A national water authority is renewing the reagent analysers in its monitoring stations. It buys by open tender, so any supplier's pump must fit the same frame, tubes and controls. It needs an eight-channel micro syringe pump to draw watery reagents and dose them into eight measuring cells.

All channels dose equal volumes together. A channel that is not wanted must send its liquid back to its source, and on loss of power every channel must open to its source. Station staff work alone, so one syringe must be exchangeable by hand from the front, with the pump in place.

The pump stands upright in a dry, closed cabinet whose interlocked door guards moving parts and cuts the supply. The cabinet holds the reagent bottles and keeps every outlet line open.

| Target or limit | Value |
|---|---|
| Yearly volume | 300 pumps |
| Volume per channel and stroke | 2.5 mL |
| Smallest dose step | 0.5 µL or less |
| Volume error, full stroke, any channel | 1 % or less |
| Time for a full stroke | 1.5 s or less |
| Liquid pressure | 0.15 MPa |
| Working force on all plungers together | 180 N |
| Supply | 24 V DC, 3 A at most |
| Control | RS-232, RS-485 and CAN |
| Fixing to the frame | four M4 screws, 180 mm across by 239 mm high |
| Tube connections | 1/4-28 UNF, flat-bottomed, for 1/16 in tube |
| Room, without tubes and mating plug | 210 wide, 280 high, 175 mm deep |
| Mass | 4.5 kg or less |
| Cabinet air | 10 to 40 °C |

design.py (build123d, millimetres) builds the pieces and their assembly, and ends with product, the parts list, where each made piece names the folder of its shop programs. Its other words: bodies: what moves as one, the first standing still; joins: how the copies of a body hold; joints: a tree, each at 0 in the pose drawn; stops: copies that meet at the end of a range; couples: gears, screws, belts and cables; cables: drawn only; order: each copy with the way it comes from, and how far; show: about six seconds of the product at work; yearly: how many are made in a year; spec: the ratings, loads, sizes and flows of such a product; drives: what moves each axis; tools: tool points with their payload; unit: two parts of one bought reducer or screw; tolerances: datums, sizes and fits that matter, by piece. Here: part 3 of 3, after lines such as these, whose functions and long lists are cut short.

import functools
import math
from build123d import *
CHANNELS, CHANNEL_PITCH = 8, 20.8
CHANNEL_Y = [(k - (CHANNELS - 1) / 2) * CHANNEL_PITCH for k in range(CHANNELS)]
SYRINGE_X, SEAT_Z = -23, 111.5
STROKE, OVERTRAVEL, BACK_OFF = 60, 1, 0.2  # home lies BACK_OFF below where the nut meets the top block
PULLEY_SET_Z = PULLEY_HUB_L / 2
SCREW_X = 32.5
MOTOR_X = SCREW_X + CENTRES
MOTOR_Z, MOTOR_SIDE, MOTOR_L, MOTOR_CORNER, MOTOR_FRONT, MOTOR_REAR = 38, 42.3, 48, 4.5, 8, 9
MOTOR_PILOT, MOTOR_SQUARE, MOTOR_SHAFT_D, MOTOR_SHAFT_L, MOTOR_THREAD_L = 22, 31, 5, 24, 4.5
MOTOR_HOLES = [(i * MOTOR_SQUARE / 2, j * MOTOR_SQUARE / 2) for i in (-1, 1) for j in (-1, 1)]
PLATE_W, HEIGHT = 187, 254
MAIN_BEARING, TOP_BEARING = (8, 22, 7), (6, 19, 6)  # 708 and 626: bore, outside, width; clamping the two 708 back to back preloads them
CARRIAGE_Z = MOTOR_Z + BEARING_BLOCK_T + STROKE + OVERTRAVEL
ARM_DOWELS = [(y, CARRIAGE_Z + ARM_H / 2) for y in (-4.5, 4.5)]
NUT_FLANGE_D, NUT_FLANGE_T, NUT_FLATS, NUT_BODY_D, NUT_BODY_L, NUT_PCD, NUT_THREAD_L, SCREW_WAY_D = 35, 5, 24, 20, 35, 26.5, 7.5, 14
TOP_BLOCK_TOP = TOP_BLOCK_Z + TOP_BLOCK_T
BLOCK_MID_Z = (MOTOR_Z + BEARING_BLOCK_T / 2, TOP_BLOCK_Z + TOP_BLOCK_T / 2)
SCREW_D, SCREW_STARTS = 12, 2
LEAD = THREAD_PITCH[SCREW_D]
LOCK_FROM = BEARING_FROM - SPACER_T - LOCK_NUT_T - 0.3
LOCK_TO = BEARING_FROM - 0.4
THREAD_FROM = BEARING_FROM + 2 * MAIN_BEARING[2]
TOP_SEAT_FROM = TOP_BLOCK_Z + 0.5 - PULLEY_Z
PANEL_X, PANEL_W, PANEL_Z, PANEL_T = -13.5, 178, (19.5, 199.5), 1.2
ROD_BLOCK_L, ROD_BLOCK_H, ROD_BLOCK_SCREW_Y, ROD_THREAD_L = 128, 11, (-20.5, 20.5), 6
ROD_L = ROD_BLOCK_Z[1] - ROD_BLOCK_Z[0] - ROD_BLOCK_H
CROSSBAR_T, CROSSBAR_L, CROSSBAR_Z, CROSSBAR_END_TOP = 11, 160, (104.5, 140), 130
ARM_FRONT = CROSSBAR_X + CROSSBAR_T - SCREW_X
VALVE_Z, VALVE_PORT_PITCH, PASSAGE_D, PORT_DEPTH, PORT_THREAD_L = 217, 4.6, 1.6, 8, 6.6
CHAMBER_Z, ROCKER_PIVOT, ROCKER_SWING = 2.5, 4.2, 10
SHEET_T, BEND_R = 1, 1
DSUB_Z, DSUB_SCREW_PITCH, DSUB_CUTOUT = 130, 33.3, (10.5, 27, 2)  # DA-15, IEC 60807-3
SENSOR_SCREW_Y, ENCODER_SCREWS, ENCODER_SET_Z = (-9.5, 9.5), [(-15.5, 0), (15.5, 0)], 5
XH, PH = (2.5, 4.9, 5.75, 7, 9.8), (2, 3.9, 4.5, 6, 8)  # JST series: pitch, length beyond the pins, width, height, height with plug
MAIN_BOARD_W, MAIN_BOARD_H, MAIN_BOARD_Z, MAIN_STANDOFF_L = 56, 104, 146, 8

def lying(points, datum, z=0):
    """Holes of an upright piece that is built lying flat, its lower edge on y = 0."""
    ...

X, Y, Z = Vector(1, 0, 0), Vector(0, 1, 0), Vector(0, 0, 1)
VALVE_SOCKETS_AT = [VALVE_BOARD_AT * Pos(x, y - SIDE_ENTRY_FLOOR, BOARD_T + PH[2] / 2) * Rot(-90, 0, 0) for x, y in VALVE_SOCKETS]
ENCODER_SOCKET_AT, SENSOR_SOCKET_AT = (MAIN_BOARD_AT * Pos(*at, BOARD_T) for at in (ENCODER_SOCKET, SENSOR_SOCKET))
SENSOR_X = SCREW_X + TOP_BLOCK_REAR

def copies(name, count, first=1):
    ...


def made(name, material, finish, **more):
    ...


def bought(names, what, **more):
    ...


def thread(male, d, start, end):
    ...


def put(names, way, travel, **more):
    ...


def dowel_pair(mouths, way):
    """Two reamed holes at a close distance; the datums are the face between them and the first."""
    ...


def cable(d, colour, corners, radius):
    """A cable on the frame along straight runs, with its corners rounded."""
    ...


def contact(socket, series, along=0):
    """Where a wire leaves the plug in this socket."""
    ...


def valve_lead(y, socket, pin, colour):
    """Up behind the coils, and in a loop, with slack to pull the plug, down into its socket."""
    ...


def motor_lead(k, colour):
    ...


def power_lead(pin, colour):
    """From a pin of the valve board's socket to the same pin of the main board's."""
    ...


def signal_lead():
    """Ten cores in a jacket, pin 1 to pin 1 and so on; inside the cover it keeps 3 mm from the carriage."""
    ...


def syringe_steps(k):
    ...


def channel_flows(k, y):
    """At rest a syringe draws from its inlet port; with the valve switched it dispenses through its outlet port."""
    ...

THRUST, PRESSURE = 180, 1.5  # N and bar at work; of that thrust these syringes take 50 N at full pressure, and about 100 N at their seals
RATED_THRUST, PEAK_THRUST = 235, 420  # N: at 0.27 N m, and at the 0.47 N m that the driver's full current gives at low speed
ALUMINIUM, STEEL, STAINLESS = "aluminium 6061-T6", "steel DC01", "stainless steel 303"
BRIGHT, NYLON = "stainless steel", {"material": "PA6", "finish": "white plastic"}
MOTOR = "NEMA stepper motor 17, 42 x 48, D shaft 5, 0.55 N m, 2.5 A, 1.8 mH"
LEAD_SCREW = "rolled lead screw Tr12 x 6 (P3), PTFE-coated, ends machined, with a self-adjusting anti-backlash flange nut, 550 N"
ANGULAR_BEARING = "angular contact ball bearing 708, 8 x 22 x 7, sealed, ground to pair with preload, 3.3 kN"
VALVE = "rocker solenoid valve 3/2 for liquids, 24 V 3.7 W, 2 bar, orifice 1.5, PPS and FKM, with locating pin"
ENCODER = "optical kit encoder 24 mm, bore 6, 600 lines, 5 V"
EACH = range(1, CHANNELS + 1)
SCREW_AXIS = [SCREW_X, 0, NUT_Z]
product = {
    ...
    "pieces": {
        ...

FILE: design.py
        **made("Main board", "FR4", "green"), **made("Valve board", "FR4", "green"),

        **bought("Glass barrel", "precision-bore borosilicate glass tube 11 x 7.28 x 82, ground outside and at the ends, lead-ins polished, graduated 2.5 mL", material="glass", finish="clear", grams=9.7),
        **bought("Piston ring", "ORING 5.5x1", material="rubber FKM", finish="#5a5ae0 rubber"), **bought("Sleeve ring, Liner ring", "ORING 5.5x1", material="rubber FKM", finish="black rubber"),
        **bought("Valve body", VALVE, material="PPS", finish="black plastic", grams=3.5), **bought("Valve coil", VALVE, material="steel and copper", finish="nickel", grams=15),
        **bought("Valve rocker", VALVE, material="PPS with FKM pads", finish="black plastic", grams=0.2), **bought("Valve gasket", VALVE, material="rubber FKM", finish="black rubber", grams=0.1),
        **bought("Motor caps", MOTOR, material="die-cast aluminium", finish="aluminium", grams=53.2, threads=[thread(False, 3, (x, y, 0), (x, y, -MOTOR_THREAD_L)) for x, y in MOTOR_HOLES]),
        **bought("Motor stator", MOTOR, material="laminated steel", finish="#34343f paint", grams=312.6), **bought("Motor shaft", MOTOR, material=STAINLESS, finish="ground steel", grams=4.1),
        **bought("Screw pulley", "timing pulley HTD 3M, 30 teeth, 9 mm belt, bore 6", material="aluminium 6061", finish="aluminium", grams=25,
                 threads=[thread(False, 4, way * 3 + Z * PULLEY_SET_Z, way * 10 + Z * PULLEY_SET_Z) for way in (-Y, X)]),
        **bought("Motor pulley", "timing pulley HTD 3M, 20 teeth, 9 mm belt, bore 5", material="aluminium 6061", finish="aluminium", grams=11,
                 threads=[thread(False, 3, way * 2.5 + Z * PULLEY_SET_Z, way * 7 + Z * PULLEY_SET_Z) for way in (-Y, X)]),
        **bought("Belt", "timing belt round-tooth 3 mm, 9 wide, endless, 180 long, 60 teeth", material="rubber", finish="black rubber", grams=4),
        **bought("Lead screw", LEAD_SCREW, material=STAINLESS, finish="dark grey steel", grams=98,
                 threads=[thread(True, MAIN_BEARING[0], (0, 0, LOCK_FROM), (0, 0, LOCK_TO)), thread(True, SCREW_D, (0, 0, THREAD_FROM), (0, 0, TOP_SEAT_FROM))]),
        **bought("Drive nut", LEAD_SCREW, material="filled acetal (POM) in an aluminium body", finish="aluminium", grams=22, threads=[thread(False, SCREW_D, (0, 0, -NUT_BODY_L), (0, 0, NUT_FLANGE_T))]),
        **bought("Main bearing inner", ANGULAR_BEARING, material="bearing steel", finish="ground steel", grams=3), **bought("Main bearing outer", ANGULAR_BEARING, material="bearing steel", finish="ground steel", grams=9),
        **bought("Top bearing inner, Top bearing outer", "BEARING 626"),
        **bought("Ball bush", "compact linear ball bush 12 x 19 x 28, 695 N, 510 N static", material="bearing steel", finish="ground steel", grams=18),
        **bought("Shim", "shim ring 15 x 21 x 0.5, steel, DIN 988", material="steel strip, cold rolled", finish="steel", grams=0.67),
        **bought("Dry bush", "wrapped composite bush 6 x 8 x 10", material="mild steel strip with sintered bronze and PTFE lining", finish="tin-plated steel", grams=1.65),
        **bought("Guide shaft", "hardened and ground linear shaft 12 h6 x 150, 60 HRC", material="hardened shaft steel", finish="chrome", grams=133),
        **bought("Steady rod", "hardened and ground linear shaft 6 h6 x 142, both ends tapped M3, 60 HRC", material="hardened shaft steel", finish="chrome", grams=31,
                 threads=[thread(False, 3, (0, 0, 0), (0, 0, ROD_THREAD_L)), thread(False, 3, (0, 0, ROD_L), (0, 0, ROD_L - ROD_THREAD_L))]),
        **bought("Encoder case", ENCODER, material="PC", finish="black plastic", grams=6),
        **bought("Encoder disc", ENCODER, material="aluminium", finish="aluminium", grams=1.5, threads=[thread(False, 2, (0, -3, ENCODER_SET_Z), (0, -5.5, ENCODER_SET_Z))]),

        **bought("Home sensor", "slotted photosensor 5 mm, NPN, 5 to 24 V, with lead", material="PBT-GF30", finish="black plastic", grams=3),
        **bought("Grommet", "split rubber grommet for a 10 mm hole, 10 x 7, 1 mm panel", material="rubber", finish="black rubber", grams=0.4),
        **bought("Host plug", "D-sub connector DA-15, pins, upright on the board, 5 A", material="steel shell and PBT", finish="nickel", grams=8,
                 threads=[thread(False, 3, (s * DSUB_SCREW_PITCH / 2, 0, MAIN_STANDOFF_L - SHEET_T), (s * DSUB_SCREW_PITCH / 2, 0, 0)) for s in (-1, 1)]),
        **bought("Two pole socket", "JST B2B-PH-K socket, 2 A", grams=0.15, **NYLON), **bought("Side entry socket", "JST S2B-PH-K socket, 2 A", grams=0.15, **NYLON),
        **bought("Two pole plug", "JST PHR-2 plug, 2 A", grams=0.1, **NYLON),
        **bought("Signal socket", "JST B10B-XH-A socket, 3 A", grams=1, **NYLON), **bought("Signal plug", "JST XHP-10 plug, 3 A", grams=0.9, **NYLON),
        **bought("Motor socket", "JST B4B-XH-A socket, 3 A", grams=0.4, **NYLON), **bought("Motor plug", "JST XHP-4 plug, 3 A", grams=0.4, **NYLON),
        **bought("Encoder socket", "JST B4B-PH-K socket, 2 A", grams=0.25, **NYLON), **bought("Encoder plug", "JST PHR-4 plug, 2 A", grams=0.2, **NYLON),
        **bought("Sensor socket", "JST B3B-PH-K socket, 2 A", grams=0.2, **NYLON), **bought("Sensor plug", "JST PHR-3 plug, 2 A", grams=0.15, **NYLON),
        **bought("Post", "male-female hexagon standoff M3 x 25 + 6, 5.5 across flats, brass", material="brass", finish="brass", grams=5.57,
                 threads=[thread(True, 3, (0, 0, -0.75), (0, 0, -6)), thread(False, 3, (0, 0, 25), (0, 0, 19))]),
        **bought("Jack screw", "male-female hexagon standoff M3 x 5 + 6, 5.5 across flats, brass", material="brass", finish="nickel", grams=1.23,
                 threads=[thread(True, 3, (0, 0, -0.75), (0, 0, -6)), thread(False, 3, (0, 0, 5), (0, 0, 1.5))]),
        **bought("Board standoff", "hexagon standoff M3 x 30, female-female, 5.5 across flats, brass", material="brass", finish="brass", grams=5.93,
                 threads=[thread(False, 3, (0, 0, 0), (0, 0, 8)), thread(False, 3, (0, 0, 30), (0, 0, 22))]),
        **bought("Clinch nut", "CLINCH M3"), **bought("Clinch standoff", "STANDOFF M3x8"), **bought("Lock nut", "ISO4035 M8x1"),
        **bought("Block dowel, Crossbar dowel, Plate dowel", "ISO2338 3x10"), **bought("Head dowel", "ISO2338 3x22"),
        **bought("Foot screw, Retainer screw, Block screw", "ISO4762 M4x12"), **bought("Crossbar screw", "ISO4762 M4x16"), **bought("Rod block screw, Apron screw", "ISO4762 M4x20"),
        **bought("Valve cover screw", "ISO4762 M4x25", finish=BRIGHT), **bought("Base screw, Motor screw, Nut screw", "ISO4762 M3x8"),
        **bought("Rod screw", "ISO4762 M3x12"), **bought("Manifold screw", "ISO7380 M3x20", finish=BRIGHT), **bought("Valve screw", "ISO4762 M2x12"),
        **bought("Plate screw, Spacer screw, Standoff screw", "ISO10642 M3x10"),
        **bought("Panel screw, Cover screw, Chassis screw, Flag screw, Sensor screw, Encoder screw, Main board screw, Valve board screw", "ISO7380 M3x6", finish=BRIGHT),
        **bought("Shaft set screw", "ISO4026 M4x5"), **bought("Screw pulley set screw", "ISO4026 M4x6"), **bought("Motor pulley set screw", "ISO4026 M3x4"), **bought("Encoder set screw", "ISO4026 M2x3"),
    },
    "bodies": {
        "frame": ["Base-1"],
        "carriage": ["Carriage-1", "Drive nut-1", "Home flag-1", "Crossbar-1", *copies("Nut screw", 4), *copies("Ball bush", 4), *copies("Piston ring", 2 * CHANNELS),
                     *(c for name in ("Flag screw", "Crossbar screw", "Crossbar dowel", "Dry bush") for c in copies(name, 2)),
                     *(c for name in ("Plunger seat", "Plunger", "Piston", "Clamp bush", "Thumb screw") for c in copies(name, CHANNELS))],
        "screw": ["Lead screw-1", *copies("Main bearing inner", 2), "Top bearing inner-1", "Bearing spacer-1", "Lock nut-1", "Screw pulley-1", *copies("Screw pulley set screw", 2), "Encoder disc-1", "Encoder set screw-1"],
        "rotor": ["Motor shaft-1", "Motor pulley-1", *copies("Motor pulley set screw", 2)],
        **{f"rocker {k}": [f"Valve rocker-{k}"] for k in EACH},
    },
    "joins": [
        ["Top bearing inner-1", "Lead screw-1", "press"],
        *([dowel, block, "press"] for dowel, block in zip(copies("Block dowel", 4), ["Bearing block-1"] * 2 + ["Top block-1"] * 2)),
        *([c, "Carriage-1", "press"] for c in copies("Crossbar dowel", 2) + copies("Ball bush", 4)),
        *([c, "Spine-1", "press"] for c in copies("Plate dowel", 2)), *([c, "Valve spacer-1", "press"] for c in copies("Head dowel", 2)),
        *([c, "Crossbar-1", "press"] for c in copies("Dry bush", 2) + copies("Plunger seat", CHANNELS)),
        *([f"Cap liner-{k}", f"Syringe cap-{k}", "stake"] for k in EACH), *([f"Syringe cap-{k}", f"Glass barrel-{k}", "glue"] for k in EACH),
        *([f"Piston-{k}", f"Plunger-{k}", "snap"] for k in EACH),
        *([f"Sleeve ring-{k}", f"{name}-{k}", "press"] for k in EACH for name in ("Guide sleeve", "Glass barrel")),
        *([c, "Rear chassis-1", "press"] for c in copies("Clinch nut", 8) + copies("Clinch standoff", 4)),
        *([c, "Valve board-1", "solder"] for c in [*copies("Side entry socket", CHANNELS + 1), "Signal socket-1"]),
        *([c, "Main board-1", "solder"] for c in ["Two pole socket-1", "Signal socket-2", "Motor socket-1", "Encoder socket-1", "Sensor socket-1", "Host plug-1"]),
        # The plugs hold by their friction locks, and pull out by hand
        *([f"{name} plug-{k}", f"{name} socket-{k}", "press"] for name, count in (("Signal", 2), ("Motor", 1), ("Encoder", 1), ("Sensor", 1)) for k in range(1, count + 1)),
        *([f"Two pole plug-{k}", f"Side entry socket-{k}", "press"] for k in EACH), ["Two pole plug-9", "Two pole socket-1", "press"], ["Two pole plug-10", "Side entry socket-9", "press"],
    ],
    "joints": [
        {"name": "stroke", "type": "slide", "on": "frame", "moves": "carriage", "at": SCREW_AXIS, "axis": [0, 0, 1], "range": [-STROKE - OVERTRAVEL, BACK_OFF]},
        {"name": "screw", "type": "hinge", "on": "frame", "moves": "screw", "at": [SCREW_X, 0, BLOCK_MID_Z[0]], "axis": [0, 0, 1]},
        {"name": "motor", "type": "hinge", "on": "frame", "moves": "rotor", "at": [MOTOR_X, 0, MOTOR_Z], "axis": [0, 0, 1]},
        *({"name": f"valve {k}", "type": "hinge", "on": "frame", "moves": f"rocker {k}", "at": [PANEL_X + ROCKER_PIVOT, y, VALVE_Z], "axis": [0, 0, -1], "range": [0, ROCKER_SWING]} for k, y in zip(EACH, CHANNEL_Y)),
    ],
    # Homing slows at the sensor, creeps at low current until the nut meets the top block and the encoder stands, and backs off.
    # Both stops lie round the screw, so that they load neither syringes nor ball bushes, however many syringes are fitted.
    "stops": [{"joint": "stroke", "at": BACK_OFF, "between": ["Drive nut-1", "Top block-1"]}, {"joint": "stroke", "at": -STROKE - OVERTRAVEL, "between": ["Carriage-1", "Bearing block-1"]}],
    # The motor drives the belt, the screw and so the stroke, 1.5 to 1 by the teeth; here they count from the stroke, which has the range
    "couples": [
        {"follows": "screw", "drive": "stroke", "ratio": -360 / LEAD, "starts": SCREW_STARTS, "between": ["Lead screw-1", "Drive nut-1"], "unit": True},
        {"follows": "motor", "drive": "screw", "between": ["Motor pulley-1", "Screw pulley-1"], "belt": "Belt-1"},
    ],
    # 900 rpm give 60 mm/s. Without current the valves fall open to their inlets, and the pistons' friction holds the carriage.
    # After each reversal the controller adds the stored steps that belt, frame and seals take up by their spring.
    "drives": [
        {"joint": "stroke", "by": ["Motor caps-1", "Motor shaft-1"], "rated": RATED_THRUST, "peak": PEAK_THRUST, "speed": 60, "brake": False},
        *({"joint": f"valve {k}", "by": [f"Valve body-{k}", f"Valve rocker-{k}"], "rated": 0.004, "peak": 0.006, "speed": 500} for k in EACH),
    ],
    "tools": [{"on": "Crossbar-1", "at": [SYRINGE_X, 0, SEAT_Z], "payload_kg": THRUST / 10}],
    # Rails: 24 V 3 A from the host's supply through the DA-15 and a transistor that blocks swapped poles; a 2 A fuse for motor and logic, and one of 1.5 A for the valves.
    # A suppressor clamps at 42 V, under the 48 V and more that the parts bear. 5 V 0.5 A from a step-down converter and 3.3 V 0.2 A from a regulator on the main board.
    # The RS-232, RS-485 and CAN lines each have a suppressor array at the DA-15's pins. A pull-down keeps the RS-485 driver off the bus in reset.
    # Motor: DRV8452 chopper on 24 V, up to 2.1 A rms a phase as the processor sets its reference by filtered pulses, four leads to the 3 A XH socket.
    # Valves: 24 V by the red and black pair, 154 mA each, switched by the valve board's two DRV8803, whose inputs come by the ten-core lead; two leads to each coil.
    # Encoder: 5 V, four cores to a timer's inputs. Home sensor: 5 V, three cores to an input.
    # There is no brake or fan, and the stop button is in the host's supply, where it cuts the 24 V. No cable moves.
    "cables": [
        *(valve_lead(y, socket, pin, colour) for y, socket in zip(CHANNEL_Y, VALVE_SOCKETS_AT) for pin, colour in ((1, "red"), (2, "black"))),
        *(motor_lead(k - 1.5, colour) for k, colour in enumerate(("black", "green", "red", "blue"))),
        power_lead(1, "red"), power_lead(2, "black"), signal_lead(),
        cable(2.6, "grey", [(SCREW_X, 14, TOP_BLOCK_TOP + 6), (SCREW_X, 24, TOP_BLOCK_TOP + 6), (55, 24, TOP_BLOCK_TOP + 6), contact(ENCODER_SOCKET_AT, PH) - X * 14, contact(ENCODER_SOCKET_AT, PH)], 9),
        cable(2.4, "black", [(SENSOR_X + 2.3, 0, BLOCK_MID_Z[1] + 3.5), (SENSOR_X + 2.3, 0, BLOCK_MID_Z[1] + 13.5), contact(SENSOR_SOCKET_AT, PH) - X * 12, contact(SENSOR_SOCKET_AT, PH)], 8),
    ],
    # Thread locker goes on the lock nut, the set screws of pulleys and shafts, and the screws of motor and drive nut.
    # The rod screws are tightened once the crossbar is on, each with the carriage at its end of the stroke.
    # The manifold goes on with its valves and syringes, tested for leaks; their rings hold the plungers, and the forks' lead-ins centre the buttons.
    # Each button is turned with its countersink to the front, and the thumb screw's shank draws it to the seat's height.
    "order": [
        {"put": ["Bearing block-1"]}, put(copies("Block dowel", 2), -X, 10),
        *(put([f"Main bearing inner-{k}", f"Main bearing outer-{k}"], -Z, 20) for k in (1, 2)),
        {"group": "carriage", "steps": [{"put": ["Carriage-1"]}, put(copies("Ball bush", 2), Z, 60), put(copies("Ball bush", 2, 3), Z, 30),
                                        put(copies("Crossbar dowel", 2), -X, 10), put("Home flag-1", X, 10), put(copies("Flag screw", 2), X, 10),
                                        put(["Lead screw-1", "Drive nut-1"], Z, 170), put(copies("Nut screw", 4), Z, 15)]},
        put("@carriage", Z, 50), put("Bearing spacer-1", -Z, 30), put("Lock nut-1", -Z, 30),
        put("Shim-1", -Z, 30), put("Motor plate-1", -Z, 30), put(copies("Retainer screw", 4), -Z, 15),
        put(copies("Guide shaft", 2), Z, 140), put(["Top bearing inner-1", "Top bearing outer-1"], Z, 20),
        {"group": "top block", "steps": [{"put": ["Top block-1"]}, put(copies("Block dowel", 2, 3), -X, 10), put("Home sensor-1", X, 10), put(copies("Sensor screw", 2), X, 10)]},
        {"group": "spine", "steps": [{"put": ["Spine-1"]}, put(copies("Plate dowel", 2), -X, 10)]},
        put("@top block", Z, 25), put("@spine", -X, 25), put(copies("Block screw", 4), -X, 20),
        put(["Shaft set screw-1", "Shaft set screw-3"], -Y, 10), put(["Shaft set screw-2", "Shaft set screw-4"], Y, 10),
        put(["Encoder case-1", "Encoder disc-1"], Z, 25), put(copies("Encoder screw", 2), Z, 15), put("Encoder set screw-1", -Y, 12),
        put(["Motor caps-1", "Motor stator-1", "Motor shaft-1"], Z, 30), put(copies("Motor screw", 4), -Z, 12),
        {"group": "belt drive", "steps": [{"put": ["Screw pulley-1"]}, put("Motor pulley-1", X, 20), put("Belt-1", -Z, 25)]}, put("@belt drive", -Z, 25),
        put(["Screw pulley set screw-1", "Motor pulley set screw-1"], -Y, 10), put(["Screw pulley set screw-2", "Motor pulley set screw-2"], X, 8),
        put(copies("Post", 2), -Z, 10), put("Base-1", -Z, 15), put(copies("Foot screw", 2) + copies("Base screw", 2), -Z, 20),
        {"group": "main board", "steps": [{"put": ["Main board-1"]}, put(["Two pole socket-1", "Signal socket-2", "Motor socket-1", "Encoder socket-1", "Sensor socket-1"], -X, 10), put("Host plug-1", X, 10)]},
        {"group": "chassis", "steps": [{"put": ["Rear chassis-1"]}, put(copies("Clinch nut", 2), Z, 5), put(copies("Clinch nut", 6, 3), -X, 5), put(copies("Clinch standoff", 4), X, 10),
                                       put("@main board", -X, 15), put(copies("Main board screw", 4), -X, 10), put(copies("Jack screw", 2), X, 10)]},
        put("@chassis", X, 120), put(copies("Base screw", 2, 3), -Z, 15), put(copies("Chassis screw", 2), Z, 10),
        put(["Two pole plug-9", "Signal plug-2", "Motor plug-1", "Encoder plug-1", "Sensor plug-1"], -X, 8),
        {"group": "front plate", "steps": [{"put": ["Front plate-1"]}, put(copies("Board standoff", 4), X, 10), put(copies("Standoff screw", 4), -X, 15)]},
        put("@front plate", -X, 45), put(copies("Plate screw", 6), -X, 15),
        {"group": "crossbar", "steps": [{"put": ["Crossbar-1"]}, put(copies("Plunger seat", CHANNELS), -X, 15), put(copies("Dry bush", 2), Z, 15), put(copies("Steady rod", 2), Z, 130),
                                        put("Rod block-1", -Z, 15), put("Rod block-2", Z, 15), put(copies("Rod screw", 2), -Z, 15), put(copies("Rod screw", 2, 3), Z, 15)]},
        put("@crossbar", -X, 15), put(copies("Crossbar screw", 2) + copies("Rod block screw", 4), -X, 30),
        {"group": "valve spacer", "steps": [{"put": ["Valve spacer-1"]}, put(copies("Head dowel", 2), X, 25)]},
        put("@valve spacer", -X, 25), put(copies("Apron screw", 4), -X, 30), put(copies("Spacer screw", 7), X, 15),
        put("Slotted panel-1", -X, 30), put(copies("Panel screw", 4), -X, 10),
        *(step for k in EACH for step in syringe_steps(k)),
        {"group": "manifold", "steps": [{"put": ["Manifold-1"]}, *(put([f"Valve {part}-{k}" for part in ("body", "coil", "rocker", "gasket")], X, 10) for k in EACH),
                                        put(copies("Valve screw", 2 * CHANNELS), X, 30), *(put(f"@syringe {k}", -Z, 12) for k in EACH)]},
        put("@manifold", -X, 30), put(copies("Manifold screw", 6), -X, 25), put("Valve cover-1", -X, 20), put(copies("Valve cover screw", 2), -X, 30),
        put(copies("Clamp bush", CHANNELS), -X, 10), put(copies("Thumb screw", CHANNELS), -X, 30),
        {"group": "valve board", "steps": [{"put": ["Valve board-1"]}, put([*copies("Side entry socket", CHANNELS), "Signal socket-1"], -X, 10), put("Side entry socket-9", X, 10)]},
        put("@valve board", X, 100), put(copies("Valve board screw", 4), X, 10), put(copies("Two pole plug", CHANNELS), Z, 8), put("Signal plug-1", -X, 6), put("Two pole plug-10", -Z, 6),
        put("Rear cover-1", X, 120), put("Grommet-1", -Y, 6), put("Side cover-1", X, 120), put(copies("Cover screw", 6), X, 10),
    ],
    "show": [
        {"move": {"stroke": -STROKE}, "seconds": 2.5, "steady": True},
        {"move": {f"valve {k}": ROCKER_SWING for k in EACH}, "seconds": 0.5},
        {"move": {"stroke": 0}, "seconds": 2.5, "steady": True},
        {"move": {f"valve {k}": 0 for k in EACH}, "seconds": 0.5},
    ],
    # The crossbar's two dowels stand too close for a slot, whose play would tilt it; each piece has both holes reamed in one set-up, and gauged from the first
    "tolerances": {
        "Carriage": dowel_pair([(ARM_FRONT, y, z - CARRIAGE_Z) for y, z in ARM_DOWELS], X),
        "Crossbar": dowel_pair(lying(ARM_DOWELS, CROSSBAR_Z[0], CROSSBAR_T), -Z),
    },
    "spec": {
        "grams": 3800, "size": [157.5, PLATE_W, HEIGHT], "volts": 24, "watts": 72,
        "work": [{"drive": "stroke", "by": "motor", "out": "stroke", "travel": STROKE, "newtons": THRUST, "rated": RATED_THRUST}],
        "loads": [{"joint": "stroke", "newtons": THRUST}, {"in": "Glass barrel-1", "bar": PRESSURE}, {"in": "Manifold-1", "bar": PRESSURE}],
        "mates": [["Manifold-1", "1/4-28"]],
        "flows": [flow for k, y in zip(EACH, CHANNEL_Y) for flow in channel_flows(k, y)],
    },
}
